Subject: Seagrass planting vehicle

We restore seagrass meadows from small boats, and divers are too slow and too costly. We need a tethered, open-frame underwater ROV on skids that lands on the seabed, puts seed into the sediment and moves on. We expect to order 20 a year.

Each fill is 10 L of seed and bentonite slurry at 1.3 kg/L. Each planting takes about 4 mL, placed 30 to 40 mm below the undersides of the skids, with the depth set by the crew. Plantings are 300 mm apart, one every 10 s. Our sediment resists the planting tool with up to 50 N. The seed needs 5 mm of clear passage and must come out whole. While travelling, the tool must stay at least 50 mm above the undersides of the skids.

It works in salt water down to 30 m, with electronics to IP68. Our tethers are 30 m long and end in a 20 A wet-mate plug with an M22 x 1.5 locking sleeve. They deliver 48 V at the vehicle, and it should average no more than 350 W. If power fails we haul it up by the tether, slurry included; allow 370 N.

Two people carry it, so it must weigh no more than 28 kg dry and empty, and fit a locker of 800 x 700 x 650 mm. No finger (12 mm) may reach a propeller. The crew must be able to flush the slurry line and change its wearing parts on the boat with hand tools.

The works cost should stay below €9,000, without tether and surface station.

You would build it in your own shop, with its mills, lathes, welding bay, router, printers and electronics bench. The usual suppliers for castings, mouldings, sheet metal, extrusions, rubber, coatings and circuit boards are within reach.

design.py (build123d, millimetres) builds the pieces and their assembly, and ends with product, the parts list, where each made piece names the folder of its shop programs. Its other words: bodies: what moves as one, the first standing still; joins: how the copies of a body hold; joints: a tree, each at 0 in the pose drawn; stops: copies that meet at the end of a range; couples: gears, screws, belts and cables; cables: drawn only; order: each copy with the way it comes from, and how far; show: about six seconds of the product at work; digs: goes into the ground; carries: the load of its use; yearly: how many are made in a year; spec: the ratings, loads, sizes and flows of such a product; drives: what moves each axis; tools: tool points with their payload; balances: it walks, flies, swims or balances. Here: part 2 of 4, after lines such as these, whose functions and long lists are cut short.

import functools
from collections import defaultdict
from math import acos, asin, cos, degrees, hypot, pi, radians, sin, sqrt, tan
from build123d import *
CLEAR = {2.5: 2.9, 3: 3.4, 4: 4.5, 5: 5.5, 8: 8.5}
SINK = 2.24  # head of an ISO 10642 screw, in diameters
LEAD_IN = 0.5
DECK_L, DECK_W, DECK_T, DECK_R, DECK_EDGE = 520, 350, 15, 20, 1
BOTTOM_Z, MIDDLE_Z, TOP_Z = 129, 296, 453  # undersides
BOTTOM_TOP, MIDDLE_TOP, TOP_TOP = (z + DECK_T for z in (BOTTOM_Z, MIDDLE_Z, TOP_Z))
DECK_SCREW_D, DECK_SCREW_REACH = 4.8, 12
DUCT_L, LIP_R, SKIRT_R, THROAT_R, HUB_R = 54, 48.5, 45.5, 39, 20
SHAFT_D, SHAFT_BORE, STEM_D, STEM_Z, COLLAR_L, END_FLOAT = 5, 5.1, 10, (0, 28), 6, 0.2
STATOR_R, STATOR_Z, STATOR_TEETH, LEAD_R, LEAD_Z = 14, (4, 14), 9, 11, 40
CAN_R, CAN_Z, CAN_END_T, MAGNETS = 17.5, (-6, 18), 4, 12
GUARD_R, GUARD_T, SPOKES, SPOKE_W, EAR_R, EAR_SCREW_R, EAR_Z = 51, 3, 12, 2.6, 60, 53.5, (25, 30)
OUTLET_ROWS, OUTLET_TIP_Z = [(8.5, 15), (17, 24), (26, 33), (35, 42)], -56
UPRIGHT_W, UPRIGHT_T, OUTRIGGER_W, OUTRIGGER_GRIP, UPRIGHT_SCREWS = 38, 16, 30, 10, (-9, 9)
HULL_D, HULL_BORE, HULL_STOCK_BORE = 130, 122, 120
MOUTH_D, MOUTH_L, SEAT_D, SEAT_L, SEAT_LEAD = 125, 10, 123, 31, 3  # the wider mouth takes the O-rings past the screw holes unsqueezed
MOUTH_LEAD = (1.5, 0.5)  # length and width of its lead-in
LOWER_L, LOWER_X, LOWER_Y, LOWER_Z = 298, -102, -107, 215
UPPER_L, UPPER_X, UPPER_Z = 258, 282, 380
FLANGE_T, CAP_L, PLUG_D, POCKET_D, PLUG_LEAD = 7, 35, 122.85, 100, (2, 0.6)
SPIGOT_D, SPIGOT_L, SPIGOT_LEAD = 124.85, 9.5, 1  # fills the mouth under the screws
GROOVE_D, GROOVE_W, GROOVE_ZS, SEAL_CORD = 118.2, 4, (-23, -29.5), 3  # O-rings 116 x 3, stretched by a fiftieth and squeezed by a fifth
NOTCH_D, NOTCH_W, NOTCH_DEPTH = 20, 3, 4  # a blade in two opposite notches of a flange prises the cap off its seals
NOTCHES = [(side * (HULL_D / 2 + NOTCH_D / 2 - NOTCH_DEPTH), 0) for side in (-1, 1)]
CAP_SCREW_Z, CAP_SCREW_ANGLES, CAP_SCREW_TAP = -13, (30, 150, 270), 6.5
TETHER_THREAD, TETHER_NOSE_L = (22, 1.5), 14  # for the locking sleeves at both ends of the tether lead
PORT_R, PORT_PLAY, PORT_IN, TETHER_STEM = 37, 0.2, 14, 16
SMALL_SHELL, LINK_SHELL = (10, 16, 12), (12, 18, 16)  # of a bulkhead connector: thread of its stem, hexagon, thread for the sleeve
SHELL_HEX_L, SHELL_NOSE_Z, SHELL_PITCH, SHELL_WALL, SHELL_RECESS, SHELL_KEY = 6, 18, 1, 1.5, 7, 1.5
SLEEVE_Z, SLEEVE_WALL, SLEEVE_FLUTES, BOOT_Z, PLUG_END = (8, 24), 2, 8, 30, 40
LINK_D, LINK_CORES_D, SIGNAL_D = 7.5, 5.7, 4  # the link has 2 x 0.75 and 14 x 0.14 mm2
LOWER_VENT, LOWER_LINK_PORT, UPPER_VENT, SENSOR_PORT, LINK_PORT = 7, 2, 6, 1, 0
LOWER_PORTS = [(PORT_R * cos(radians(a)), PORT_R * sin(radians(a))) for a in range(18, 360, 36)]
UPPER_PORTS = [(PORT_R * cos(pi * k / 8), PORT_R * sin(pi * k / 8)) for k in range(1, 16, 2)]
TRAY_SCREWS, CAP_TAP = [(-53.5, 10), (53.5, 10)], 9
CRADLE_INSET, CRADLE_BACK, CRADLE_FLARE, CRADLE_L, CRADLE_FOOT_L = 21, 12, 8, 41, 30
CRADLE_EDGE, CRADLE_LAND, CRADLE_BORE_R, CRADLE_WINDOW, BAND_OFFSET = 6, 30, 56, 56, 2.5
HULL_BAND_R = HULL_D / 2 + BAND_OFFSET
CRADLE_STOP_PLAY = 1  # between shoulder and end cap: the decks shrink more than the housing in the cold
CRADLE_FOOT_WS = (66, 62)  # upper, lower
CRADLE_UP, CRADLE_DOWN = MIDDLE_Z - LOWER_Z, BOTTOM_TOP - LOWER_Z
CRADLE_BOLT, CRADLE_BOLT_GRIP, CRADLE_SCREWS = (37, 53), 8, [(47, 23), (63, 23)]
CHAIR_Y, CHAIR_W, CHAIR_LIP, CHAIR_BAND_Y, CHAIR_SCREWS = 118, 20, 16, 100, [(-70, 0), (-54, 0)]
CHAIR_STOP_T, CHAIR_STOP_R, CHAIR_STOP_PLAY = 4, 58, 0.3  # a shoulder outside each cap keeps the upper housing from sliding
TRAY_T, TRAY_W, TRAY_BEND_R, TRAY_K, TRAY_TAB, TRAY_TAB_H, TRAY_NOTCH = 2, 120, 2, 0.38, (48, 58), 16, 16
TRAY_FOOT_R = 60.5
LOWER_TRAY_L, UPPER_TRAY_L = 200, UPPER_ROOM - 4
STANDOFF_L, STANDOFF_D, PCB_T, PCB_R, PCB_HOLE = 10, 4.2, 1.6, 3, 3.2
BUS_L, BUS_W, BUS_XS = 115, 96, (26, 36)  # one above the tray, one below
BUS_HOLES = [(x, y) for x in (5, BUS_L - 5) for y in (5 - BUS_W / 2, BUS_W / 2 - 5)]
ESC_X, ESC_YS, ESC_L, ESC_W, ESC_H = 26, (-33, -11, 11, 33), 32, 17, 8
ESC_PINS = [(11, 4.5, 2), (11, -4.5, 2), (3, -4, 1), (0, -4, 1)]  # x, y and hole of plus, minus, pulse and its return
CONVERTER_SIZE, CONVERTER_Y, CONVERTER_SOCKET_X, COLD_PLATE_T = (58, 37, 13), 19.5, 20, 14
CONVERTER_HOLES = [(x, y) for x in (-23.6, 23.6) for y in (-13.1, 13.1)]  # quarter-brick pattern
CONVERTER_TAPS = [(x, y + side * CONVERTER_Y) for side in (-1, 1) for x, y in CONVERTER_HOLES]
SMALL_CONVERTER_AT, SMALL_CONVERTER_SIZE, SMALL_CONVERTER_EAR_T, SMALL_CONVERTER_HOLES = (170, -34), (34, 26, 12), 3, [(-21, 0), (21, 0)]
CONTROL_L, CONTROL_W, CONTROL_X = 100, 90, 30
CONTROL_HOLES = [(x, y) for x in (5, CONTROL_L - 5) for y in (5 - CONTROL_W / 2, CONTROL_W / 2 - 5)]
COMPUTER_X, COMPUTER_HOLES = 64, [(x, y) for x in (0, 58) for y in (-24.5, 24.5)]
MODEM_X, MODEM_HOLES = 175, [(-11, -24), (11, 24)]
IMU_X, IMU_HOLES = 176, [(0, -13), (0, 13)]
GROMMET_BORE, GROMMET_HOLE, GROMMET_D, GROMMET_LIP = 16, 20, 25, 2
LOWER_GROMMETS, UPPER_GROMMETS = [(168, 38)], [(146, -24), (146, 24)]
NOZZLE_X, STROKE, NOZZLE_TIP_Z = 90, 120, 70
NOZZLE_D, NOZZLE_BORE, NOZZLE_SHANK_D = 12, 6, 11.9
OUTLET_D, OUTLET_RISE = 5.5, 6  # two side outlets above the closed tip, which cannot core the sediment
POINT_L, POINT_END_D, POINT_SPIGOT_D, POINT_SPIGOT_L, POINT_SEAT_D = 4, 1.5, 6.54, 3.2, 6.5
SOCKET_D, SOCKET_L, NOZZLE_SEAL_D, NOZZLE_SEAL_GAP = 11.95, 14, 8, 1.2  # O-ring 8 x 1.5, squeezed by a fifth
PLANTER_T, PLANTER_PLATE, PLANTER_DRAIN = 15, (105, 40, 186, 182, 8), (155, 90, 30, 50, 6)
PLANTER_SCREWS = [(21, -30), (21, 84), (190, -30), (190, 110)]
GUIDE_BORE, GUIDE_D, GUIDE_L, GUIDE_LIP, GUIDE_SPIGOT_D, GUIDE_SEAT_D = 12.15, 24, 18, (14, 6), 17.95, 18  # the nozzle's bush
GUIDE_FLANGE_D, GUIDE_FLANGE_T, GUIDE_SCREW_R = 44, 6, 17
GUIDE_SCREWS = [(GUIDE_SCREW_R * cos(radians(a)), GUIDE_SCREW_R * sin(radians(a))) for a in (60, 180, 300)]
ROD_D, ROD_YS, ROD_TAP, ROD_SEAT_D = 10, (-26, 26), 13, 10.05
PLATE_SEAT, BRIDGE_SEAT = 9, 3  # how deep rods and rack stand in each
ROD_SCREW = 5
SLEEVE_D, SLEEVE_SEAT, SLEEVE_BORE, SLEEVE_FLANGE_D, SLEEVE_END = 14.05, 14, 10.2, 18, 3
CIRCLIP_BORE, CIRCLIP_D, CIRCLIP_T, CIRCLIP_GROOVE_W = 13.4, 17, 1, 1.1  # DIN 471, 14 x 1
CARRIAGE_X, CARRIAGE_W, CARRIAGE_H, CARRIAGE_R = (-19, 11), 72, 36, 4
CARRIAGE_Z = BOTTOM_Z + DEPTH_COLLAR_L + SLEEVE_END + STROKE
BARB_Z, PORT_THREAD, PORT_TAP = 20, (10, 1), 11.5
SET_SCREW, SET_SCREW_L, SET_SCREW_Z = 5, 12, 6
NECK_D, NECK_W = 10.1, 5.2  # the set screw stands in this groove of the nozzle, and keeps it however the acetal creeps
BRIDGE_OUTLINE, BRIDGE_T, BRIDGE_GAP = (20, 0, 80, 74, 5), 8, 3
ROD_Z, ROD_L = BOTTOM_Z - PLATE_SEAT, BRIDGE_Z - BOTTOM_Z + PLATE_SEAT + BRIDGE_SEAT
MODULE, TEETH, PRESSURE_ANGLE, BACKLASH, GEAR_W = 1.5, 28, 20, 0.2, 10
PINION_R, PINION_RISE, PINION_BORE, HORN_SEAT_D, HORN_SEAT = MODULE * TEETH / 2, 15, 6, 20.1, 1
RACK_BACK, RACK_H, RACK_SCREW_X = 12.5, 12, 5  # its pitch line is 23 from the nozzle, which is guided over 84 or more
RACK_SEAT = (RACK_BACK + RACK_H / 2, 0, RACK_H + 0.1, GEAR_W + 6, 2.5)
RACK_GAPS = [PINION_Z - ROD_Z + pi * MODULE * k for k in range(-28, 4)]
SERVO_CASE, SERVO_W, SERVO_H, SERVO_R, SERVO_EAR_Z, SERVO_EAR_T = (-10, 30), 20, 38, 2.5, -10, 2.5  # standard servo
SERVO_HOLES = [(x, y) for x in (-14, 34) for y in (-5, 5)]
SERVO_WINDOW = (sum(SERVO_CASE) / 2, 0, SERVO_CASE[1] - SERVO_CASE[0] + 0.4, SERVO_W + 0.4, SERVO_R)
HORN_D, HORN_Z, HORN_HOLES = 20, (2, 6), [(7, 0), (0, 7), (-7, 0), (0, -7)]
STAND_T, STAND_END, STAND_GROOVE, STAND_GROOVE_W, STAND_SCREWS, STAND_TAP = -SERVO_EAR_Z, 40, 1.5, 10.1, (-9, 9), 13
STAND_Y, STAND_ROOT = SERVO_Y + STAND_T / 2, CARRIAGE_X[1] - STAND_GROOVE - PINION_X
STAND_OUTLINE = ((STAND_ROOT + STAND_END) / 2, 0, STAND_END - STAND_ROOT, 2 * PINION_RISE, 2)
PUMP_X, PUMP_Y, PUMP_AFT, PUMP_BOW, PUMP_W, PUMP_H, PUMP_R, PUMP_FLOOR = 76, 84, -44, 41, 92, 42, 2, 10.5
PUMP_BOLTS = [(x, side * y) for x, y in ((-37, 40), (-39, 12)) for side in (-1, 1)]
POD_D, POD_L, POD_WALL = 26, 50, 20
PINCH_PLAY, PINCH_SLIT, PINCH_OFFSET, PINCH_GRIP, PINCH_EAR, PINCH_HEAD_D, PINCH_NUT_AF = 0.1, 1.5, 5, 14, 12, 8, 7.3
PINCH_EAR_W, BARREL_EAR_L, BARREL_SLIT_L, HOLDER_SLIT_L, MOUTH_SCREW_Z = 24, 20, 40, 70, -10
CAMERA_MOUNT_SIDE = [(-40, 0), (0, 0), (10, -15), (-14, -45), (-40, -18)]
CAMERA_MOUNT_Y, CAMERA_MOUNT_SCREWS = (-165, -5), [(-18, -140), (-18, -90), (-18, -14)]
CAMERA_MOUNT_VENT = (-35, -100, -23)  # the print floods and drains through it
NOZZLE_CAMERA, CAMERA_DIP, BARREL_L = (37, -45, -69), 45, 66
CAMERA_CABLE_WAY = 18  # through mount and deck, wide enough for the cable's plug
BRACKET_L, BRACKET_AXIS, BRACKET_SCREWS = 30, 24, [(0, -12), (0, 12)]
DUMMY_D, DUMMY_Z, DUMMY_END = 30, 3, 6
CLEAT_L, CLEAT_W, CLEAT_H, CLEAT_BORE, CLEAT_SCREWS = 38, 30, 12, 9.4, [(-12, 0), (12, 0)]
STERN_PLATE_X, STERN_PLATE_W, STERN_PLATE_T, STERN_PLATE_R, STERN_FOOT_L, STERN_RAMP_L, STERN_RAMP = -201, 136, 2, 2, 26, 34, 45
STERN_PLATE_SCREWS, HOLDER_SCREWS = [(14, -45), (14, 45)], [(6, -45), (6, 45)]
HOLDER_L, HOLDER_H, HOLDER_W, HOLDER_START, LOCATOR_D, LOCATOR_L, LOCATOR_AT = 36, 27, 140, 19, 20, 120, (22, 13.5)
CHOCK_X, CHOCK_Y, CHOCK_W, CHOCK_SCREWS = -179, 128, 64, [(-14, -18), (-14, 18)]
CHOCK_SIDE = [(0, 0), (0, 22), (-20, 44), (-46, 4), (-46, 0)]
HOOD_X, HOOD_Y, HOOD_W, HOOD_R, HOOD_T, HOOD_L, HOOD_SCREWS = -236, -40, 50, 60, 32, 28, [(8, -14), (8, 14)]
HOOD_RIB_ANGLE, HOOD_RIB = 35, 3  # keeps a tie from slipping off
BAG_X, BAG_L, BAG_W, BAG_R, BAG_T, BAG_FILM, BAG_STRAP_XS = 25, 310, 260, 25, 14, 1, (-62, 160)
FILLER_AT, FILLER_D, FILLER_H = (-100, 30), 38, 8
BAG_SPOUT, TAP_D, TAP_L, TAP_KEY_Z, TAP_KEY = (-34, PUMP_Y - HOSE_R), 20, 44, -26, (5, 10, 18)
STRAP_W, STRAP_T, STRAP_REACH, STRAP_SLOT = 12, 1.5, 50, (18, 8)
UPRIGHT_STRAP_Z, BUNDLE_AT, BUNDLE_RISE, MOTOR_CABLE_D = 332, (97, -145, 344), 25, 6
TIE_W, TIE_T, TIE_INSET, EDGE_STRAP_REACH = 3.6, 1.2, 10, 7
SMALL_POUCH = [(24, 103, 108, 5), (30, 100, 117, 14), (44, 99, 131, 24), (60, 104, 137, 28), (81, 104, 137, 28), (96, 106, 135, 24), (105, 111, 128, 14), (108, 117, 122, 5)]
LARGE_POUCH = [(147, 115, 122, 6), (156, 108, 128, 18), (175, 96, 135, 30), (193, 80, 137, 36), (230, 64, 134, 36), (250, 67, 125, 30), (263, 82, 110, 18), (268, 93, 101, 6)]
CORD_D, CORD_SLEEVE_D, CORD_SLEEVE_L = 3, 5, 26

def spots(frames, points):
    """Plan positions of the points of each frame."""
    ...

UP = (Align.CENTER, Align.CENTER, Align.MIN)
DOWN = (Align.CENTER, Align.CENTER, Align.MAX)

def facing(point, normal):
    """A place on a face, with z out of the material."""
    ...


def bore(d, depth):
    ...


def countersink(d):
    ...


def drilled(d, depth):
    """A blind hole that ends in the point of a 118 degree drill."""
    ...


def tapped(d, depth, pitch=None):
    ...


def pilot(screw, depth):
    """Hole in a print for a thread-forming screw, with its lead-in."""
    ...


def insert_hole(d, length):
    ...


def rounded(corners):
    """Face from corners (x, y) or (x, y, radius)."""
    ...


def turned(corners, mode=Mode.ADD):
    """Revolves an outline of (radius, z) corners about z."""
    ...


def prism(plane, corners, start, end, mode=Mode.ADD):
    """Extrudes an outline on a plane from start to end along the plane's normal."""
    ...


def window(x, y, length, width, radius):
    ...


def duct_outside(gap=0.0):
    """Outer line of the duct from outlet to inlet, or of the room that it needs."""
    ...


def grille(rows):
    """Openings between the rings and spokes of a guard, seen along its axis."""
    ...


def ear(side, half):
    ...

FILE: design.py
def make_outlet_guard():
    """Its two tapered arms reach along the duct to the ears of the inlet guard."""
    end, rim = -DUCT_L / 2, SKIRT_R + 3
    with BuildPart() as part:
        for side in (-1, 1):
            loft([Pos(0, 0, z) * rounded(ear(side, half)) for z, half in ((end - GUARD_T, 24), (EAR_Z[0], 13))])
        with Locations((0, 0, end - GUARD_T)):
            Cylinder(rim, 2 * GUARD_T, align=UP)
        turned([(0, end), *duct_outside(0.2), (0, DUCT_L / 2)], Mode.SUBTRACT)
        Cylinder(SKIRT_R - 2, 2 * DUCT_L, mode=Mode.SUBTRACT)
        turned([(4.5, OUTLET_TIP_Z), (8, OUTLET_TIP_Z), (30, OUTLET_TIP_Z + 11, 60), (SKIRT_R + 1, end - GUARD_T), (SKIRT_R - 2.5, end - 1), (29, OUTLET_TIP_Z + 13.5, 58), (4.5, OUTLET_TIP_Z + 2)])
        extrude(grille(OUTLET_ROWS), OUTLET_TIP_Z - 1, mode=Mode.SUBTRACT)
        with Locations((0, 0, EAR_Z[0])), PolarLocations(EAR_SCREW_R, 2, 90):
            pilot(2.9, 10)
    return part.part


def make_stator():
    """Nine wound teeth, potted, with the post that the cable is spliced in."""
    low, high = STATOR_Z
    with BuildPart() as part:
        with BuildSketch(Plane.XY.offset(low)):
            Circle(STATOR_R)
            Circle(STATOR_R - 1.5, mode=Mode.SUBTRACT)
            with PolarLocations(STATOR_R, STATOR_TEETH, 180 / STATOR_TEETH):
                Rectangle(6, 1.6, mode=Mode.SUBTRACT)
            with PolarLocations(STATOR_R - 4.5, STATOR_TEETH):
                Rectangle(7.5, 2.5)
            Circle(7)
            Circle(STEM_D / 2, mode=Mode.SUBTRACT)
        extrude(amount=high - low)
        with Locations((0, 0, (low + high) / 2)), PolarLocations(9.7, STATOR_TEETH):
            Box(4.6, 5, high - low + 4)
        with Locations((LEAD_R, 0, high + 1)):
            Cylinder(3, LEAD_Z + 3 - high - 1, align=UP)
    return part.part


def make_rotor():
    """Magnet can with its shaft and collar; the bearings are left out."""
    low, high = CAN_Z
    shoulder, collar, floor = STEM_Z[0] - END_FLOAT, STEM_Z[1] + END_FLOAT, low + CAN_END_T
    with BuildPart() as part:
        turned([(0, low), (CAN_R, low), (CAN_R, high), (CAN_R - 1.2, high), (CAN_R - 1.2, floor), (STEM_D / 2, floor), (STEM_D / 2, shoulder), (SHAFT_D / 2, shoulder),
                (SHAFT_D / 2, collar), (STEM_D / 2, collar), (STEM_D / 2, collar + COLLAR_L), (0, collar + COLLAR_L)])
        with Locations((0, 0, sum(STATOR_Z) / 2)), PolarLocations(STATOR_R + 1.5, MAGNETS):
            Box(2, 6, 12)
    return part.part


# ---------------------------------------------------------------- housings


def radial(radius, z):
    return [Rot(0, 0, angle) * facing((radius, 0, z), (1, 0, 0)) for angle in CAP_SCREW_ANGLES]


def hull(length):
    """Pressure tube from z = 0 down, with a seal seat in each end."""
    mouth = [(MOUTH_D / 2 + MOUTH_LEAD[1], 0), (MOUTH_D / 2, -MOUTH_LEAD[0]), (MOUTH_D / 2, -MOUTH_L), (SEAT_D / 2, -MOUTH_L - SEAT_LEAD), (SEAT_D / 2, -SEAT_L), (HULL_BORE / 2, -SEAT_L - 1)]
    inset = -CAP_SCREW_Z - FLANGE_T
    with BuildPart() as part:
        turned([(HULL_D / 2, -length), (HULL_D / 2, 0), *mouth, *[(r, -length - z) for r, z in mouth[::-1]]])
        with Locations(radial(HULL_D / 2, -inset) + radial(HULL_D / 2, inset - length)):
            bore(CLEAR[3], 5)
            countersink(3 * SINK)
    return part.part


def make_lower_tube():
    return hull(LOWER_L)


def make_upper_tube():
    return hull(UPPER_L)


def cap(ports=(), tray=(), floor=FLANGE_T, floor_taps=()):
    """Flanged plug with two O-ring grooves. The retaining screws end blind, outside the seals."""
    (lead, taper), step = PLUG_LEAD, -FLANGE_T - SPIGOT_L
    with BuildPart() as part:
        turned([(0, 0), (HULL_D / 2 - 1, 0), (HULL_D / 2, -1), (HULL_D / 2, -FLANGE_T), (SPIGOT_D / 2, -FLANGE_T), (SPIGOT_D / 2, step), (PLUG_D / 2, step - SPIGOT_LEAD),
                (PLUG_D / 2, lead - CAP_L), (PLUG_D / 2 - taper, -CAP_L), (POCKET_D / 2 + LEAD_IN, -CAP_L), (POCKET_D / 2, LEAD_IN - CAP_L), (POCKET_D / 2, -floor), (0, -floor)])
        for z in GROOVE_ZS:
            turned(window(GROOVE_D / 2 + 2, z, 4, GROOVE_W, 0), Mode.SUBTRACT)
        with Locations([(*at, -FLANGE_T) for at in NOTCHES]):
            Cylinder(NOTCH_D / 2, NOTCH_W, align=UP, mode=Mode.SUBTRACT)
        with Locations(radial(SPIGOT_D / 2, CAP_SCREW_Z)):
            tapped(3, CAP_SCREW_TAP)
        for x, y, d in ports:
            with Locations((x, y)):
                bore(d, FLANGE_T)
        for at in [(*at, -CAP_L) for at in tray] + [(*at, -floor) for at in floor_taps]:
            with Locations(facing(at, (0, 0, -1))):
                tapped(3, CAP_TAP)
    return part.part


cap_ports = lambda points, link: [(*at, (LINK_SHELL if k == link else SMALL_SHELL)[0] + PORT_PLAY) for k, at in enumerate(points)]
LOWER_CAP_PORTS = cap_ports(LOWER_PORTS, LOWER_LINK_PORT) + [(0, 0, TETHER_STEM + PORT_PLAY)]
UPPER_CAP_PORTS = cap_ports(UPPER_PORTS, LINK_PORT)


def make_blank_cap():
    return cap()


def make_thruster_cap():
    return cap(LOWER_CAP_PORTS, TRAY_SCREWS)


def make_sensor_cap():
    return cap(UPPER_CAP_PORTS, TRAY_SCREWS)


def make_converter_cap():
    return cap(floor=COLD_PLATE_T, floor_taps=CONVERTER_TAPS)


def make_seal():
    """As it lies stretched in its groove."""
    with BuildPart() as part:
        Torus((GROOVE_D + SEAL_CORD) / 2, SEAL_CORD / 2)
    return part.part


def cradle_section(x, flared):
    """Across the cradle: round under the band, flared to meet both decks at its feet."""
    round_z = lambda y: sqrt(HULL_BAND_R**2 - (y - BAND_OFFSET) ** 2)
    (edge_up, land_up), (edge_down, land_down) = [(z, z) if flared else (sign * round_z(CRADLE_EDGE), sign * round_z(CRADLE_LAND)) for z, sign in ((CRADLE_UP, 1), (CRADLE_DOWN, -1))]
    with BuildSketch(Plane.YZ.offset(x), mode=Mode.PRIVATE) as sketch:
        with BuildLine():
            ThreePointArc((CRADLE_LAND, land_down), (HULL_BAND_R + BAND_OFFSET, 0), (CRADLE_LAND, land_up))
            Polyline((CRADLE_LAND, land_up), (CRADLE_EDGE, edge_up), (CRADLE_EDGE, edge_down), (CRADLE_LAND, land_down))
        make_face()
    return sketch.sketch.face()


def make_cradle():
    """Half shell that a band draws the housing into; its shoulder stops the end cap, and the plugs are reached through its window."""
    with BuildPart() as part:
        with BuildSketch(Plane.YZ.offset(-CRADLE_BACK)):
            with Locations((BAND_OFFSET, 0)):
                Circle(HULL_BAND_R)
            split(bisect_by=Plane.YZ.offset(CRADLE_EDGE))
        extrude(amount=CRADLE_BACK + CRADLE_INSET + 2)
        loft([cradle_section(CRADLE_FLARE, False), cradle_section(CRADLE_L, True)], ruled=True)
        with Locations(facing((-CRADLE_BACK, 0, 0), (-1, 0, 0))):
            bore(HULL_D, CRADLE_BACK + CRADLE_INSET + CRADLE_STOP_PLAY)
            bore(2 * CRADLE_BORE_R, CRADLE_BACK + CRADLE_L)
        with BuildSketch(Plane.XZ), Locations((CRADLE_L + 27, 0)):
            SlotOverall(100, CRADLE_WINDOW)
        extrude(amount=-HULL_D, mode=Mode.SUBTRACT)
        with Locations([facing((CRADLE_L, CRADLE_BOLT[0], side * CRADLE_BOLT[1]), (1, 0, 0)) for side in (-1, 1)]):
            insert_hole(4, 8)
    return part.part


def cradle_foot(deck_z, width):
    side, end = (1 if deck_z > 0 else -1), CRADLE_L + CRADLE_FOOT_L
    with BuildPart() as part:
        extrude(cradle_section(CRADLE_L, True), CRADLE_FOOT_L, dir=(1, 0, 0))
        prism(Plane.XZ, [(CRADLE_L, side * CRADLE_WINDOW / 2), (end, side * CRADLE_WINDOW / 2, 20), (end, deck_z), (CRADLE_L, deck_z)], -width, 0, Mode.INTERSECT)
        with Locations(facing((end, 0, 0), (1, 0, 0))):
            bore(2 * CRADLE_BORE_R, CRADLE_FOOT_L)
        with Locations(facing((CRADLE_L + CRADLE_BOLT_GRIP, CRADLE_BOLT[0], side * CRADLE_BOLT[1]), (1, 0, 0))):
            bore(CLEAR[4], CRADLE_BOLT_GRIP)
            Cylinder(4.3, CRADLE_FOOT_L, align=UP, mode=Mode.SUBTRACT)
        with Locations([facing((*at, deck_z), (0, 0, side)) for at in CRADLE_SCREWS]):
            insert_hole(5, 10)
    return part.part


def make_upper_cradle_foot():
    return cradle_foot(CRADLE_UP, CRADLE_FOOT_WS[0])


def make_lower_cradle_foot():
    return cradle_foot(CRADLE_DOWN, CRADLE_FOOT_WS[1])


def chair_band():
    """Middle of the band that draws the upper housing aft and down into a chair."""
    return Pos(-BAND_OFFSET / sqrt(2), 0, -BAND_OFFSET / sqrt(2))


def make_starboard_chair():
    """Carries the upper housing over the bow; the band lies on the lip at its +y side."""
    floor, end = MIDDLE_TOP - UPPER_Z, UPPER_L / 2 + FLANGE_T + CHAIR_STOP_PLAY - CHAIR_Y
    with BuildPart() as part:
        with Locations(chair_band() * Pos(0, CHAIR_W / 2 + CHAIR_LIP / 2, 0)):
            Cylinder(HULL_BAND_R, CHAIR_LIP, rotation=(90, 0, 0))
        prism(Plane.XZ, [(-HULL_D, -8), (-HULL_D, floor), (-22, floor), (-22, -8)], -CHAIR_W - CHAIR_LIP, 0, Mode.INTERSECT)
        prism(Plane.XZ, [(-78, floor), (-22, floor), (-22, -8), (-72, -8), (-78, -30, 6)], -CHAIR_W / 2, end + CHAIR_STOP_T)
        with Locations(facing((0, -end, 0), (0, -1, 0))):
            bore(HULL_D, 4 * CHAIR_W)
            Cylinder(CHAIR_STOP_R, CHAIR_STOP_T, align=UP, mode=Mode.SUBTRACT)
        with Locations([facing((*at, floor), (0, 0, -1)) for at in CHAIR_SCREWS]):
            pilot(DECK_SCREW_D, DECK_SCREW_REACH)
    return part.part


def make_port_chair():
    starboard = make_starboard_chair()
    with BuildPart() as part:
        add(mirror(starboard, Plane.XZ, mode=Mode.PRIVATE))
    return part.part


def keyed(d, z, depth, play=0.0):
    """The contact insert of a connector, from z down, with the keyway that clocks it."""
    with BuildSketch(Plane.XY.offset(z), mode=Mode.PRIVATE) as sketch:
        Circle(d / 2 - play)
        with Locations((d / 2, 0)):
            Rectangle(2 * (SHELL_KEY + play), SHELL_KEY + 2 * play, mode=Mode.SUBTRACT)
    return extrude(sketch.sketch, -depth, mode=Mode.PRIVATE)


def bulkhead(stem, hexagon, nose):
    """Sealed to the cap by a face O-ring; its pigtail gets its plug once the nut is on."""
    with BuildPart() as part:
        with BuildSketch():
            RegularPolygon(hexagon / 2, 6, major_radius=False)
        extrude(amount=SHELL_HEX_L)
        turned([(0, -PORT_IN), (stem / 2, -PORT_IN), (stem / 2, 0), (nose / 2, 0), (nose / 2, SHELL_NOSE_Z - LEAD_IN), (nose / 2 - LEAD_IN, SHELL_NOSE_Z), (0, SHELL_NOSE_Z)])
        add(keyed(nose - 2 * SHELL_WALL, SHELL_NOSE_Z, SHELL_RECESS), mode=Mode.SUBTRACT)
    return part.part


def plug(nose, cable):
    """Moulded onto its cable, with a fluted locking sleeve; in its bulkhead's frame."""
    (low, high), r = SLEEVE_Z, nose / 2 + SLEEVE_WALL
    with BuildPart() as part:
        turned([(nose / 2, low), (r, low), (r, high - 1), (r - 1, high), (nose / 2, high), (nose / 2, BOOT_Z), (cable / 2 + 1, PLUG_END), (0, PLUG_END), (0, SHELL_NOSE_Z), (nose / 2, SHELL_NOSE_Z)])
        with Locations((0, 0, high)), PolarLocations(r + 1, SLEEVE_FLUTES):
            bore(3.2, high - low)
        add(keyed(nose - 2 * SHELL_WALL, SHELL_NOSE_Z, SHELL_RECESS - LEAD_IN, 0.1))
    return part.part


def make_small_bulkhead():
    return bulkhead(*SMALL_SHELL)


def make_link_bulkhead():
    return bulkhead(*LINK_SHELL)


def make_motor_plug():
    return plug(SMALL_SHELL[2], MOTOR_CABLE_D)


def make_signal_plug():
    return plug(SMALL_SHELL[2], SIGNAL_D)


def make_link_plug():
    return plug(LINK_SHELL[2], LINK_D)


def port_fitting(head):
    with BuildPart() as part:
        with BuildSketch():
            RegularPolygon(8, 6, major_radius=False)
        extrude(amount=7)
        turned([(0, -PORT_IN), (5, -PORT_IN), (5, 7), *head, (0, head[-1][1])])
    return part.part


def make_vent():
    return port_fitting([(4, 7), (4, 9), (7, 9), (7, 15), (6, 16)])


def make_pressure_sensor():
    return port_fitting([(7, 7), (7, 10), (2, 10), (2, 8)])


def make_tether_bulkhead():
    with BuildPart() as part:
        with BuildSketch():
            RegularPolygon(12, 6, major_radius=False)
        extrude(amount=10)
        turned([(0, -18), (8, -18), (8, 10), (11, 10), (11, 44), (0, 44)])
    return part.part


def make_tether_plug():
    """Moulded plug with its locking sleeve, in the bulkhead's frame."""
    with BuildPart() as part:
        turned([(11, 34), (15, 34, 2), (15, 50, 2), (10, 50), (6, 66), (0, 66), (0, 44), (11, 44)])
    return part.part


# ---------------------------------------------------------------- fittings


def nozzle_camera():
    """Window of the camera that watches the nozzle, in its mount's frame."""
    return Pos(*NOZZLE_CAMERA) * Rot(0, 90 + CAMERA_DIP, 0)


def pinch_screw(d, z):
    """Where the head of the screw bears that shuts a bore about z; the slit lies toward +x."""
    return facing((d / 2 + PINCH_OFFSET, PINCH_GRIP / 2, z), (0, 1, 0))


def pinch_nut(d, z):
    return Plane((d / 2 + PINCH_OFFSET, -PINCH_GRIP / 2, z), (0, 0, 1), (0, -1, 0)).location


def pinched_bore(at, d, depth, slit_l, screw_z):
    """Seat for a sealed unit whose front is at the mouth, with its slit, and the pockets of screw and nut."""
    reach = d / 2 + PINCH_EAR + 1
    with Locations(at):
        bore(d + PINCH_PLAY, depth)
        Box(reach, PINCH_SLIT, slit_l, align=(Align.MIN, Align.CENTER, Align.MAX), mode=Mode.SUBTRACT)
    with Locations(at * pinch_screw(d, screw_z)):
        bore(CLEAR[4], PINCH_GRIP)
        Cylinder(PINCH_HEAD_D / 2, POD_WALL, align=UP, mode=Mode.SUBTRACT)
    with BuildSketch(mode=Mode.PRIVATE) as hexagon:
        RegularPolygon(PINCH_NUT_AF / 2, 6, major_radius=False)
    extrude(at * pinch_nut(d, screw_z) * hexagon.sketch, POD_WALL, mode=Mode.SUBTRACT)


BARREL = nozzle_camera() * Rot(0, 0, 90)


def make_camera_mount():
    """The slit and its ear are on the port side of the barrel."""
    ear_top = POD_D / 2 + PINCH_EAR
    with BuildPart() as part:
        prism(Plane.XZ, [(*corner, 2 * (corner[1] < 0)) for corner in CAMERA_MOUNT_SIDE], -CAMERA_MOUNT_Y[1], -CAMERA_MOUNT_Y[0])
        prism(Plane(nozzle_camera()), window(0, 0, 2 * POD_WALL - 4, 2 * POD_WALL, 4), -BARREL_L, 0)
        prism(Plane(BARREL), window(ear_top / 2, 0, ear_top, PINCH_EAR_W, 2), -BARREL_EAR_L, 0)
        pinched_bore(BARREL, POD_D, POD_L, BARREL_SLIT_L, MOUTH_SCREW_Z)
        with Locations(BARREL):
            bore(CAMERA_CABLE_WAY, 2 * BARREL_L)
        with Locations(facing(CAMERA_MOUNT_VENT, (-1, 0, -1))):
            Cylinder(3, 16, mode=Mode.SUBTRACT)
        with Locations([(*at, 0) for at in CAMERA_MOUNT_SCREWS]):
            pilot(DECK_SCREW_D, DECK_SCREW_REACH)
    return part.part


def bracket_pod():
    """Front of the pod in its bracket, with x away from the deck."""
    return Plane((POD_L / 2, 0, BRACKET_AXIS), (0, 0, 1), (1, 0, 0)).location


def make_pod_bracket():
    """Clamps the bow camera, or the tether socket."""
    top = BRACKET_AXIS + POD_D / 2 + PINCH_EAR
    with BuildPart() as part:
        prism(Plane.YZ, [(-POD_WALL, 0), (POD_WALL, 0), (POD_WALL, BRACKET_AXIS + 8, 6), (PINCH_EAR_W / 2, top, 2), (-PINCH_EAR_W / 2, top, 2), (-POD_WALL, BRACKET_AXIS + 8, 6)], -BRACKET_L / 2, BRACKET_L / 2)
        pinched_bore(bracket_pod(), POD_D, POD_L, POD_L, -POD_L / 2)
        with Locations([facing((*at, 0), (0, 0, -1)) for at in BRACKET_SCREWS]):
            pilot(DECK_SCREW_D, DECK_SCREW_REACH)
    return part.part


def pod(front):
    with BuildPart() as part:
        turned([*front, (POD_D / 2 - 1, 0), (POD_D / 2, -1), (POD_D / 2, -POD_L), (5, -POD_L), (4, -POD_L - 8), (0, -POD_L - 8)])
    return part.part


def make_camera():
    return pod([(0, -1), (9, -1), (10, 0)])


def make_tether_socket():
    """The locking sleeve of the tether's plug screws onto its nose, M22 x 1.5."""
    r = TETHER_THREAD[0] / 2
    blank = pod([(0, TETHER_NOSE_L), (r - LEAD_IN, TETHER_NOSE_L), (r, TETHER_NOSE_L - LEAD_IN), (r, 0)])
    with BuildPart() as part:
        add(blank)
        add(keyed(16, TETHER_NOSE_L, 12), mode=Mode.SUBTRACT)
    return part.part


def make_dummy_plug():
    """Closes the tether socket while the tether is off, and locks as the tether's plug does; in the socket's frame."""
    r, top = TETHER_THREAD[0] / 2, TETHER_NOSE_L + DUMMY_END
    with BuildPart() as part:
        turned([(r, DUMMY_Z), (DUMMY_D / 2, DUMMY_Z), (DUMMY_D / 2, top, 2), (0, top), (0, TETHER_NOSE_L), (r, TETHER_NOSE_L)])
        with Locations((0, 0, top)), PolarLocations(DUMMY_D / 2 + 1, SLEEVE_FLUTES):
            bore(4, top)
    return part.part


def make_cleat_half():
    """Two of these grip the tether's tail; z = 0 is the back."""
    with BuildPart() as part:
        prism(Plane.XY, window(0, 0, CLEAT_L, CLEAT_W, 3), 0, CLEAT_H)
        with Locations(facing((0, CLEAT_W / 2, CLEAT_H), (0, 1, 0))):
            bore(CLEAT_BORE, CLEAT_W)
        with Locations([facing((0, side * CLEAT_W / 2, CLEAT_H), (0, side, 0)) for side in (-1, 1)]):
            countersink(CLEAT_BORE + 3)
        with Locations([(*at, CLEAT_H) for at in CLEAT_SCREWS]):
            bore(CLEAR[5], CLEAT_H)
    return part.part


def stern_ramp():
    """Upper face of the stern plate's ramp, from the end of its bend; x runs up the ramp."""
    return Pos(0, 0, STERN_PLATE_T + STERN_PLATE_R) * Rot(0, STERN_RAMP, 0) * Pos(0, 0, -STERN_PLATE_R) * Rot(0, 0, 180)


def make_stern_plate():
    half, t = STERN_PLATE_W / 2, STERN_PLATE_T
    flap = lambda length: [(0, -half), (length, -half, 4), (length, half, 4), (0, half)]
    with BuildPart() as part:
        prism(Plane.XY, flap(STERN_FOOT_L), 0, t)
        revolve(Plane.YZ * rounded(window(0, t / 2, 2 * half, t, 0)), Axis((0, 0, t + STERN_PLATE_R), (0, 1, 0)), STERN_RAMP)
        prism(Plane(stern_ramp()), flap(STERN_RAMP_L), -t, 0)
        with Locations([(*at, t) for at in STERN_PLATE_SCREWS]):
            bore(CLEAR[5], t)
        with Locations([stern_ramp() * Pos(HOLDER_START + x, y) for x, y in HOLDER_SCREWS]):
            bore(CLEAR[4], t)
    return part.part


def locator_end():
    """Cable end of the locator, in its holder's frame; x is toward the holder's thick side."""
    return Plane((LOCATOR_AT[0], -HOLDER_W / 2, LOCATOR_AT[1]), (-1, 0, 0), (0, -1, 0)).location


def make_locator_holder():
    with BuildPart() as part:
        prism(Plane.XZ, window(HOLDER_L / 2, HOLDER_H / 2, HOLDER_L, HOLDER_H, 2), -HOLDER_W / 2, HOLDER_W / 2)
        pinched_bore(locator_end(), LOCATOR_D, HOLDER_W - 4, HOLDER_SLIT_L, MOUTH_SCREW_Z)
        for y in (10 - HOLDER_W / 2, HOLDER_W / 2 - 10):  # flooding slots
            prism(Plane.YZ, window(y, LOCATOR_AT[1], 6, 14, 2), LOCATOR_AT[0], HOLDER_L, Mode.SUBTRACT)
        with Locations([facing((*at, 0), (0, 0, -1)) for at in HOLDER_SCREWS]):
            pilot(4.2, 13)
    return part.part


def make_locator():
    with BuildPart() as part:
        turned([(0, 6), (3.5, 6), (4.5, 0), (LOCATOR_D / 2, 0, 1), (LOCATOR_D / 2, -LOCATOR_L, 6), (0, -LOCATOR_L)])
    return part.part


def make_chock():
    """Stern block with two open pockets."""
    (x0, z0), (x1, z1) = CHOCK_SIDE[3], CHOCK_SIDE[2]
    slope = Plane(origin=((x0 + x1) / 2, 0, (z0 + z1) / 2), x_dir=(0, 1, 0), z_dir=(z0 - z1, 0, x1 - x0))
    with BuildPart() as part:
        prism(Plane.XZ, [(*corner, 2 * (corner[1] > 10)) for corner in CHOCK_SIDE], -CHOCK_W / 2, CHOCK_W / 2)
        for along in (-9, 9):
            prism(slope, window(0, along, CHOCK_W - 12, 12, 2), -9, 1, Mode.SUBTRACT)
        with Locations([facing((*at, 0), (0, 0, -1)) for at in CHOCK_SCREWS]):
            pilot(DECK_SCREW_D, DECK_SCREW_REACH)
    return part.part


def make_hood():
    """Guards the cable bundle where it leaves the stern; the origin is the middle of its arc."""
    section = Plane.YZ * rounded(window(0, HOOD_R - HOOD_T / 2, HOOD_W, HOOD_T, 5))
    with BuildPart() as part:
        revolve(section, Axis((0, 0, 0), (0, -1, 0)), 90)
        extrude(section, HOOD_L, dir=(1, 0, 0))
        with Locations(Rot(0, -HOOD_RIB_ANGLE, 0) * Pos(0, 0, HOOD_R)):
            Box(HOOD_RIB, HOOD_W - 12, 2 * HOOD_RIB)
        with Locations([(*at, HOOD_R) for at in HOOD_SCREWS]):
            pilot(DECK_SCREW_D, DECK_SCREW_REACH)
    return part.part


def pouch(rows):
    """Cloth pouch of shot; y = 0 is the deck edge that it lies against."""
    middle = -max(row[3] for row in rows) / 2
    with BuildPart() as part:
        for x, low, high, thickness in rows:
            with BuildSketch(Plane.YZ.offset(x)), Locations((middle, (low + high) / 2)):
                RectangleRounded(thickness, high - low, 0.45 * min(thickness, high - low))
        loft()
    return part.part


def make_small_pouch():
    return pouch(SMALL_POUCH)


def make_large_pouch():
    return pouch(LARGE_POUCH)


def loop(corners, thickness, width):
    """A strap drawn tight round an outline in the y-z plane."""
    inside = rounded(corners)
    with BuildPart() as part:
        with BuildSketch(Plane.YZ):
            offset(inside, thickness)
            add(inside, mode=Mode.SUBTRACT)
        extrude(amount=width / 2, both=True)
    return part.part


def pouch_tie(row):
    _, low, high, thickness = row
    r, hole = 0.45 * thickness, TIE_INSET - 1.5
    return loop([(hole, BOTTOM_TOP), (-thickness, BOTTOM_TOP - (BOTTOM_TOP - high) / 2, r + 3), (-thickness, low, r), (0, low, r), (hole, BOTTOM_Z)], TIE_T, TIE_W)


def make_small_tie():
    return pouch_tie(SMALL_POUCH[3])


def make_aft_tie():
    return pouch_tie(LARGE_POUCH[3])


def make_bow_tie():
    return pouch_tie(LARGE_POUCH[4])


def make_edge_tie():
    """Through a hole and round a deck's edge, with room for a cable under it."""
    hole = TIE_INSET - 1.5
    return loop([(hole, DECK_T), (0, DECK_T), (0, -8, 4), (hole, -8, 4)], TIE_T, TIE_W)

def make_edge_strap():
    """Through a slot and round the bottom deck's edge, with room for a cable under it."""
    return loop([(EDGE_STRAP_REACH, DECK_T), (0, DECK_T), (0, -8, 3), (EDGE_STRAP_REACH, -8, 3)], STRAP_T, STRAP_W)


def make_cable_strap():
    """Round the deck's edge and the cables on it; +y is inboard."""
    slot = STRAP_REACH - STRAP_SLOT[1]
    return loop([(0, 0), (slot, 0), (slot, DECK_T + 24, 8), (slot - 24, DECK_T + 18, 10), (0, DECK_T)], STRAP_T, STRAP_W)


def make_upright_strap():
    """Round an upright and the spare loop of its thruster's cable; x is up."""
    return loop(window(0, -MOTOR_CABLE_D / 2, UPRIGHT_T, UPRIGHT_W + MOTOR_CABLE_D, 1), STRAP_T, STRAP_W)


def make_bundle_strap():
    """Round the link cable and a motor cable."""
    return loop(window(0, 0, LINK_D + MOTOR_CABLE_D, LINK_D, 3.5), STRAP_T, STRAP_W)


def make_cord_sleeve():
    """Shrunk onto the end of a cord, against fraying."""
    with BuildPart() as part:
        Cylinder(CORD_SLEEVE_D / 2, CORD_SLEEVE_L, align=UP)
        with Locations((0, 0, CORD_SLEEVE_L)):
            bore(CORD_D, CORD_SLEEVE_L)
    return part.part


def make_bag_strap():
    return loop([(-BAG_W / 2, 0), (BAG_W / 2, 0), (BAG_W / 2, DECK_T + BAG_T, 6), (-BAG_W / 2, DECK_T + BAG_T, 6)], STRAP_T, STRAP_W)


def make_bag():
    """Gusseted 10 litre bag, empty and folded flat, with its filler cap and its quarter-turn tap. Uncoupled, it rolls up and leaves by the side of the bay."""
    spout, filler = ((x - BAG_X, y) for x, y in (BAG_SPOUT, FILLER_AT))
    with BuildPart() as part:
        for wall, mode in ((0, Mode.ADD), (BAG_FILM, Mode.SUBTRACT)):
            with BuildPart(mode=mode) as skin:
                prism(Plane.XY, window(0, 0, BAG_L - 2 * wall, BAG_W - 2 * wall, BAG_R - wall), wall, BAG_T - wall)
                fillet(skin.edges().filter_by(Plane.XY), 6 - wall)
        with Locations((*filler, BAG_T)):
            Cylinder(FILLER_D / 2, FILLER_H, align=UP)
        with Locations(spout):
            Cylinder(TAP_D / 2, TAP_L, align=DOWN)
            with Locations((0, TAP_D / 2 + TAP_KEY[1] / 2 - 1, TAP_KEY_Z)):
                Box(*TAP_KEY)
        with Locations(facing((*spout, -TAP_L), (0, 0, -1))):
            bore(PORT_THREAD[0], PORT_TAP)
            bore(NOZZLE_BORE, TAP_L + BAG_T / 2)
    return part.part


# ---------------------------------------------------------------- electronics

shifted = lambda points, dx: [(x + dx, y) for x, y in points]
LOWER_TRAY_HOLES = [(*at, STANDOFF_D) for x in BUS_XS for at in shifted(BUS_HOLES, x)] + [(*at, CLEAR[3]) for at in spots([Pos(*SMALL_CONVERTER_AT)], SMALL_CONVERTER_HOLES)]
LOWER_TRAY_HOLES += [(*at, GROMMET_HOLE) for at in LOWER_GROMMETS]
UPPER_TRAY_HOLES = [(*at, STANDOFF_D) for at in shifted(CONTROL_HOLES, CONTROL_X) + shifted(COMPUTER_HOLES, COMPUTER_X) + shifted(MODEM_HOLES, MODEM_X) + shifted(IMU_HOLES, IMU_X)]
UPPER_TRAY_HOLES += [(*at, GROMMET_HOLE) for at in UPPER_GROMMETS]
TRAY_BEND = TRAY_T + TRAY_BEND_R
TRAY_FOOT_DROP = sqrt(TRAY_FOOT_R**2 - (TRAY_W / 2) ** 2)
TRAY_FOOT_HOLE = (-28, 32)


def tray_outline(length):
    """The flat of a tray between its bends."""
    inner, outer = TRAY_TAB
    side = [(TRAY_NOTCH, inner, 4), (TRAY_BEND, inner), (TRAY_BEND, outer), (TRAY_NOTCH - 4, outer), (TRAY_NOTCH, TRAY_W / 2), (length - TRAY_BEND, TRAY_W / 2)]
    return [(c[0], -c[1], *c[2:]) for c in side] + side[::-1]


def tray(length, holes):
    """Two tabs hold it to the cap; a round foot at the far end rides in the tube."""
    inner, outer = TRAY_TAB
    half, axis = TRAY_W / 2, TRAY_T / 2
    with BuildPart() as part:
        prism(Plane.XY, tray_outline(length), 0, TRAY_T)
        for side in (-1, 1):
            revolve(Plane.YZ.offset(TRAY_BEND) * rounded(window(side * (inner + outer) / 2, axis, outer - inner, TRAY_T, 0)), Axis((TRAY_BEND, 0, TRAY_BEND), (0, 1, 0)), 90)
            prism(Plane.YZ, [(side * inner, TRAY_BEND), (side * outer, TRAY_BEND), (side * outer, TRAY_TAB_H, 2), (side * inner, TRAY_TAB_H, 2)], 0, TRAY_T)
        revolve(Plane.YZ.offset(length - TRAY_BEND) * rounded(window(0, axis, TRAY_W, TRAY_T, 0)), Axis((length - TRAY_BEND, 0, -TRAY_BEND_R), (0, 1, 0)), 90)
        with BuildSketch(Plane.YZ.offset(length - TRAY_T)):
            with BuildLine():
                Polyline((half, axis - TRAY_FOOT_DROP), (half, -TRAY_BEND_R), (-half, -TRAY_BEND_R), (-half, axis - TRAY_FOOT_DROP))
                ThreePointArc((-half, axis - TRAY_FOOT_DROP), (0, axis - TRAY_FOOT_R), (half, axis - TRAY_FOOT_DROP))
            make_face()
            with Locations((0, TRAY_FOOT_HOLE[0])):
                Circle(TRAY_FOOT_HOLE[1] / 2, mode=Mode.SUBTRACT)
        extrude(amount=TRAY_T, dir=(1, 0, 0))
        with Locations([facing((TRAY_T, y, axis + z), (1, 0, 0)) for y, z in TRAY_SCREWS]):
            bore(CLEAR[3], TRAY_T)
        for x, y, d in holes:
            with Locations((x, y, TRAY_T)):
                bore(d, TRAY_T)
    return part.part


def make_lower_tray():
    return tray(LOWER_TRAY_L, LOWER_TRAY_HOLES)


def make_upper_tray():
    return tray(UPPER_TRAY_L, UPPER_TRAY_HOLES)


def make_grommet():
    """z = 0 is the underside of the tray."""
    inner, groove, outer, low, high = GROMMET_BORE / 2, GROMMET_HOLE / 2, GROMMET_D / 2, -GROMMET_LIP, TRAY_T + GROMMET_LIP
    with BuildPart() as part:
        turned([(inner, low, 1), (outer, low, 1), (outer, 0), (groove, 0), (groove, TRAY_T), (outer, TRAY_T), (outer, high, 1), (inner, high, 1)])
    return part.part


def board(x, length, width, holes, d=PCB_HOLE, blocks=()):
    """A circuit board; on bought ones, blocks are the chips and sockets: x, y, length, width, height."""
    with BuildPart() as part:
        prism(Plane.XY, window(x, 0, length, width, PCB_R), 0, PCB_T)
        with Locations([(*at, PCB_T) for at in holes]):
            bore(d, PCB_T)
        for bx, by, *size in blocks:
            with Locations((bx, by, PCB_T)):
                Box(*size, align=UP)
    return part.part


def make_bus_board():
    bare = board(BUS_L / 2, BUS_L, BUS_W, BUS_HOLES)
    with BuildPart() as part:
        add(bare)
        for x, y, d in ESC_PINS:
            with Locations([(ESC_X + x, row + y, PCB_T) for row in ESC_YS]):
                bore(d, PCB_T)
    return part.part


def make_control_board():
    return board(CONTROL_L / 2, CONTROL_L, CONTROL_W, CONTROL_HOLES)


def make_computer():
    return board(19, 85, 56, COMPUTER_HOLES, 2.7, [(-14, -18, 21, 16, 13.5), (-16, 0, 17, 13, 16), (-16, 18, 17, 13, 16), (32, 0, 20, 20, 9), (29, 24.5, 48, 5, 8.5)])


def make_modem():
    return board(0, 38, 58, MODEM_HOLES, blocks=[(-8, 10, 21, 16, 13.5), (-13, -10, 9, 12, 10), (9, -8, 14, 14, 3)])


def make_inertial_unit():
    return board(0, 26, 34, IMU_HOLES, blocks=[(3, 0, 9, 9, 3), (-9, 0, 6, 10, 5)])


def make_leak_probe():
    with BuildPart() as part:
        prism(Plane.XY, window(0, 0, 14, 6, 1), 0, 4)
    return part.part


def make_speed_controller():
    """Potted module on four solder pins, with a keyed three-pole motor socket at its -x end."""
    with BuildPart() as part:
        prism(Plane.XY, window(0, 0, ESC_L, ESC_W, 2), 0, ESC_H)
        prism(Plane.YZ, [(-6, 1.5), (6, 1.5), (6, 8, 3), (-6, 8)], -ESC_L / 2 - 5, 1 - ESC_L / 2)
        with Locations((2, 0, ESC_H)), GridLocations(1, 3.4, 1, 5):
            Box(ESC_L - 10, 1.2, 3, align=UP)
        for x, y, d in ESC_PINS:
            with Locations((x, y)):
                Cylinder(d / 2 - 0.12, PCB_T + 1, align=DOWN)
    return part.part


def make_converter():
    """Quarter brick on its baseplate, with a keyed socket at each end: 12 V at -x, 48 V at +x."""
    length, width, height = CONVERTER_SIZE
    with BuildPart() as part:
        prism(Plane.XY, window(0, 0, length, width, 2), 0, height)
        with Locations([(side * CONVERTER_SOCKET_X, 0, height) for side in (-1, 1)]):
            Box(9, 16, CAP_L - COLD_PLATE_T - height, align=UP)
        with Locations([(*at, height) for at in CONVERTER_HOLES]):
            bore(CLEAR[3], height)
    return part.part


def make_small_converter():
    """Potted, on a baseplate with two ears; its sockets are on top."""
    length, width, height = SMALL_CONVERTER_SIZE
    with BuildPart() as part:
        prism(Plane.XY, window(0, 0, length + 16, width, 3), 0, SMALL_CONVERTER_EAR_T)
        prism(Plane.XY, window(0, 0, length, width, 2), 0, height)
        with Locations((0, 0, height)), GridLocations(20, 1, 2, 1):
            Box(6, 10, 5, align=UP)
        with Locations([(*at, SMALL_CONVERTER_EAR_T) for at in SMALL_CONVERTER_HOLES]):
            bore(CLEAR[3], SMALL_CONVERTER_EAR_T)
    return part.part


# ---------------------------------------------------------------- injector and pump

PLANTER = Pos(NOZZLE_X, 0)
PLANTER_TAPS = [(*at, 5) for at in PLANTER_SCREWS] + [(*at, 4) for at in spots([Pos(PUMP_X, PUMP_Y)], PUMP_BOLTS) + spots([PLANTER], GUIDE_SCREWS)]
RODS = [(0, y) for y in ROD_YS]
COLUMN_SCREWS = [*RODS, (RACK_BACK + RACK_SCREW_X, 0)]


def column_seats(x, depth, thickness):
    """Sockets for the guide rods and the rack in the face z = 0, with the nozzle's axis at x; their screws come from the back."""
    prism(Plane.XY.shift_origin((x, 0, 0)), window(*RACK_SEAT), -depth, 0, Mode.SUBTRACT)
    with Locations(shifted(RODS, x)):
        bore(ROD_SEAT_D, depth)
    with Locations([facing((*at, -thickness), (0, 0, -1)) for at in shifted(COLUMN_SCREWS, x)]):
        bore(CLEAR[ROD_SCREW], thickness)
        countersink(ROD_SCREW * SINK)


def make_planter_plate():
    """Hangs under the bottom deck, and shuts the drive off from the seabed; z = 0 is its top."""
    with BuildPart() as part:
        prism(Plane.XY, window(*PLANTER_PLATE), -PLANTER_T, 0)
        prism(Plane.XY, window(*PLANTER_DRAIN), -PLANTER_T, 0, Mode.SUBTRACT)
        column_seats(NOZZLE_X, PLATE_SEAT, PLANTER_T)
        for x, y, d in PLANTER_TAPS + [(NOZZLE_X, 0, GUIDE_SEAT_D)]:
            with Locations((x, y)):
                bore(d, PLANTER_T)
    return part.part


def make_bridge():
    """Ties the tops of the guide rods and the rack, and keeps the bag off the pinion; z = 0 is the face that they enter."""
    with BuildPart() as part:
        prism(Plane.XY, window(*BRIDGE_OUTLINE), -BRIDGE_T, 0)
        column_seats(0, BRIDGE_SEAT, BRIDGE_T)
    return part.part


def make_nozzle_bush():
    """Takes the nozzle's side load close to the seabed, and its lip scrapes the nozzle clean; z = 0 is the underside of the plate."""
    (lip_d, lip_l), bore_r, spigot, flange = GUIDE_LIP, GUIDE_BORE / 2, GUIDE_SPIGOT_D / 2, GUIDE_FLANGE_D / 2
    with BuildPart() as part:
        turned([(bore_r, -GUIDE_L), (lip_d / 2, -GUIDE_L), (GUIDE_D / 2, lip_l - GUIDE_L), (GUIDE_D / 2, -GUIDE_FLANGE_T), (flange, -GUIDE_FLANGE_T), (flange, 0),
                (spigot, 0), (spigot, PLANTER_T - LEAD_IN), (spigot - LEAD_IN, PLANTER_T), (bore_r, PLANTER_T)])
        with Locations(GUIDE_SCREWS):
            bore(CLEAR[4], GUIDE_FLANGE_T)
    return part.part


def make_guide_rod():
    with BuildPart() as part:
        Cylinder(ROD_D / 2, ROD_L, align=UP)
        chamfer(part.edges().filter_by(GeomType.CIRCLE), LEAD_IN)
        with Locations(Pos(0, 0, ROD_L), Rot(180, 0, 0)):
            tapped(ROD_SCREW, ROD_TAP)
    return part.part


def make_carriage():
    """Slides on the rods, carries the servo's stand in its groove, and leads the slurry from the hose's coupling down into the nozzle."""
    aft, bow = CARRIAGE_X
    d, pitch = PORT_THREAD
    with BuildPart() as part:
        prism(Plane.XY, window((aft + bow) / 2, 0, bow - aft, CARRIAGE_W, CARRIAGE_R), 0, CARRIAGE_H)
        prism(Plane.XY, window(bow, STAND_Y, 2 * STAND_GROOVE, STAND_GROOVE_W, 0), 0, CARRIAGE_H, Mode.SUBTRACT)
        with Locations([(*at, CARRIAGE_H) for at in RODS]):
            bore(SLEEVE_SEAT, CARRIAGE_H)
        with Locations(Rot(180, 0, 0)):
            bore(SOCKET_D, SOCKET_L)
            drilled(NOZZLE_BORE, BARB_Z + 2)
        with Locations(facing((aft, 0, BARB_Z), (-1, 0, 0))):
            tapped(d, PORT_TAP, pitch)
            drilled(NOZZLE_BORE, -aft)
        with Locations(facing((aft, 0, SET_SCREW_Z), (-1, 0, 0))):
            bore(SET_SCREW, -aft)
        with Locations([facing((aft, STAND_Y, PINION_RISE + z), (-1, 0, 0)) for z in STAND_SCREWS]):
            bore(CLEAR[4], bow - aft)
    return part.part


def make_rod_sleeve():
    """Pressed in up to its flange, and kept by a circlip; z = 0 is the underside of the carriage."""
    with BuildPart() as part:
        Cylinder(SLEEVE_D / 2, CARRIAGE_H + SLEEVE_END, align=UP)
        chamfer(part.edges().group_by(Axis.Z)[-1], LEAD_IN)
        Cylinder(SLEEVE_FLANGE_D / 2, SLEEVE_END, align=DOWN)
        with Locations((0, 0, CARRIAGE_H + SLEEVE_END)):
            bore(SLEEVE_BORE, CARRIAGE_H + 2 * SLEEVE_END)
        turned(window(CIRCLIP_BORE / 2 + 1, CARRIAGE_H + CIRCLIP_GROOVE_W / 2, 2, CIRCLIP_GROOVE_W, 0), Mode.SUBTRACT)
    return part.part


def make_circlip():
    with BuildPart() as part:
        with BuildSketch():
            Circle(CIRCLIP_D / 2)
            with Locations([(-CIRCLIP_D / 2, y) for y in (-2.5, 2.5)]):
                Circle(1.8)
                Circle(0.85, mode=Mode.SUBTRACT)
            Circle(CIRCLIP_BORE / 2, mode=Mode.SUBTRACT)
            Rectangle(CIRCLIP_D, 1.8, align=(Align.MAX, Align.CENTER), mode=Mode.SUBTRACT)
        extrude(amount=CIRCLIP_T)
    return part.part


NOZZLE_L = CARRIAGE_Z - NOZZLE_TIP_Z - POINT_L
POINT_SEAT_L = OUTLET_RISE


def make_nozzle():
    """z = 0 is the mouth of the carriage's socket; its top carries a face O-ring."""
    r, shank, land = NOZZLE_D / 2, NOZZLE_SHANK_D / 2, SOCKET_L - NOZZLE_SEAL_GAP
    with BuildPart() as part:
        turned([(NOZZLE_BORE / 2, -NOZZLE_L), (r, -NOZZLE_L), (r, -2), (shank, -1), (shank, land - 0.3), (shank - 0.3, land),
                (NOZZLE_SEAL_D / 2, land), (NOZZLE_SEAL_D / 2, SOCKET_L), (NOZZLE_BORE / 2, SOCKET_L)])
        turned(window(NECK_D / 2 + 1, SET_SCREW_Z, 2, NECK_W, 0), Mode.SUBTRACT)
        with Locations(facing((0, 0, -NOZZLE_L), (0, 0, -1))):
            bore(POINT_SEAT_D, POINT_SEAT_L)
        with Locations(facing((0, r, OUTLET_RISE - NOZZLE_L), (0, 1, 0))):
            bore(OUTLET_D, NOZZLE_D)
    return part.part


def make_nozzle_point():
    """Closes the nozzle; z = 0 is the shoulder that takes the push."""
    spigot = POINT_SPIGOT_D / 2
    with BuildPart() as part:
        turned([(0, -POINT_L), (POINT_END_D / 2, -POINT_L), (NOZZLE_D / 2, -LEAD_IN), (NOZZLE_D / 2, 0), (spigot, 0), (spigot, POINT_SPIGOT_L - 0.3), (spigot - 0.3, POINT_SPIGOT_L), (0, POINT_SPIGOT_L)])
    return part.part


def make_rack():
    """As long as the guide rods, and held like them; x = 0 is its back."""
    slope, pitch_line = tan(radians(PRESSURE_ANGLE)), RACK_H - MODULE
    gap = lambda x: (pi * MODULE / 2 + BACKLASH) / 2 + (x - pitch_line) * slope
    root, tip = pitch_line - 1.25 * MODULE, RACK_H + 0.2
    with BuildPart() as part:
        prism(Plane.XY, window(RACK_H / 2, 0, RACK_H, GEAR_W, 0), 0, ROD_L)
        with BuildSketch(Plane.XZ), Locations([(0, z) for z in RACK_GAPS]):
            Polygon((root, -gap(root)), (tip, -gap(tip)), (tip, gap(tip)), (root, gap(root)), align=None)
        extrude(amount=GEAR_W, both=True, mode=Mode.SUBTRACT)
        with Locations([facing((RACK_SCREW_X, 0, z), (0, 0, way)) for z, way in ((0, -1), (ROD_L, 1))]):
            tapped(ROD_SCREW, ROD_TAP)
    return part.part


def make_pinion():
    """z = 0 is the face that takes the servo's horn."""
    base, root, tip = PINION_R * cos(radians(PRESSURE_ANGLE)), PINION_R - 1.25 * MODULE, PINION_R + MODULE + 0.1
    involute = lambda r: tan(acos(min(base / r, 1))) - acos(min(base / r, 1))
    half_gap = lambda r: pi / 2 / TEETH + involute(r) - involute(PINION_R)
    flank = [(r * cos(half_gap(r)), r * sin(half_gap(r))) for r in (root + (tip - root) * k / 5 for k in range(6))]
    with BuildSketch() as gap:
        with BuildLine():
            Spline(flank)
            mirror(about=Plane.XZ)
            for x, y in (flank[0], flank[-1]):
                Line((x, y), (x, -y))
        make_face()
    with BuildPart() as part:
        with BuildSketch():
            Circle(PINION_R + MODULE)
            with PolarLocations(0, TEETH, 180 / TEETH):
                add(gap.sketch, mode=Mode.SUBTRACT)
        extrude(amount=-GEAR_W)
        bore(HORN_SEAT_D, HORN_SEAT)
        bore(PINION_BORE, GEAR_W)
        with Locations(HORN_HOLES):
            bore(CLEAR[3], GEAR_W)
        with Locations([facing((*at, -GEAR_W), (0, 0, -1)) for at in HORN_HOLES]):
            countersink(3 * SINK)
    return part.part


def make_servo_case():
    """z is the output's axis, z = 0 the top of the case."""
    x, length = sum(SERVO_CASE) / 2, SERVO_CASE[1] - SERVO_CASE[0]
    with BuildPart() as part:
        prism(Plane.XY, window(x, 0, length, SERVO_W, SERVO_R), -SERVO_H, 0)
        prism(Plane.XY, window(x, 0, length + 14, SERVO_W - 2, 2), SERVO_EAR_Z - SERVO_EAR_T, SERVO_EAR_Z)
        with Locations([(*at, SERVO_EAR_Z) for at in SERVO_HOLES]):
            bore(CLEAR[3], SERVO_EAR_T)
        with Locations(facing((SERVO_CASE[1], 0, 5 - SERVO_H), (1, 0, 0))):
            Cylinder(2, 4, align=UP)
        bore(6.1, 10)
    return part.part


def make_servo_horn():
    low, high = HORN_Z
    with BuildPart() as part:
        turned([(0, -10), (3, -10), (3, low), (HORN_D / 2, low), (HORN_D / 2, high), (0, high)])
        with Locations([(*at, high) for at in HORN_HOLES]):
            bore(3, high - low)
    return part.part


def make_servo_stand():
    """Reaches from the carriage past the rack; in the servo's frame, +y is up."""
    with BuildPart() as part:
        prism(Plane.XY, window(*STAND_OUTLINE), -STAND_T, 0)
        prism(Plane.XY, window(*SERVO_WINDOW), -STAND_T, 0, Mode.SUBTRACT)
        with Locations(SERVO_HOLES):
            bore(3, STAND_T)
        with Locations([facing((STAND_ROOT, y, -STAND_T / 2), (-1, 0, 0)) for y in STAND_SCREWS]):
            tapped(4, STAND_TAP)
    return part.part
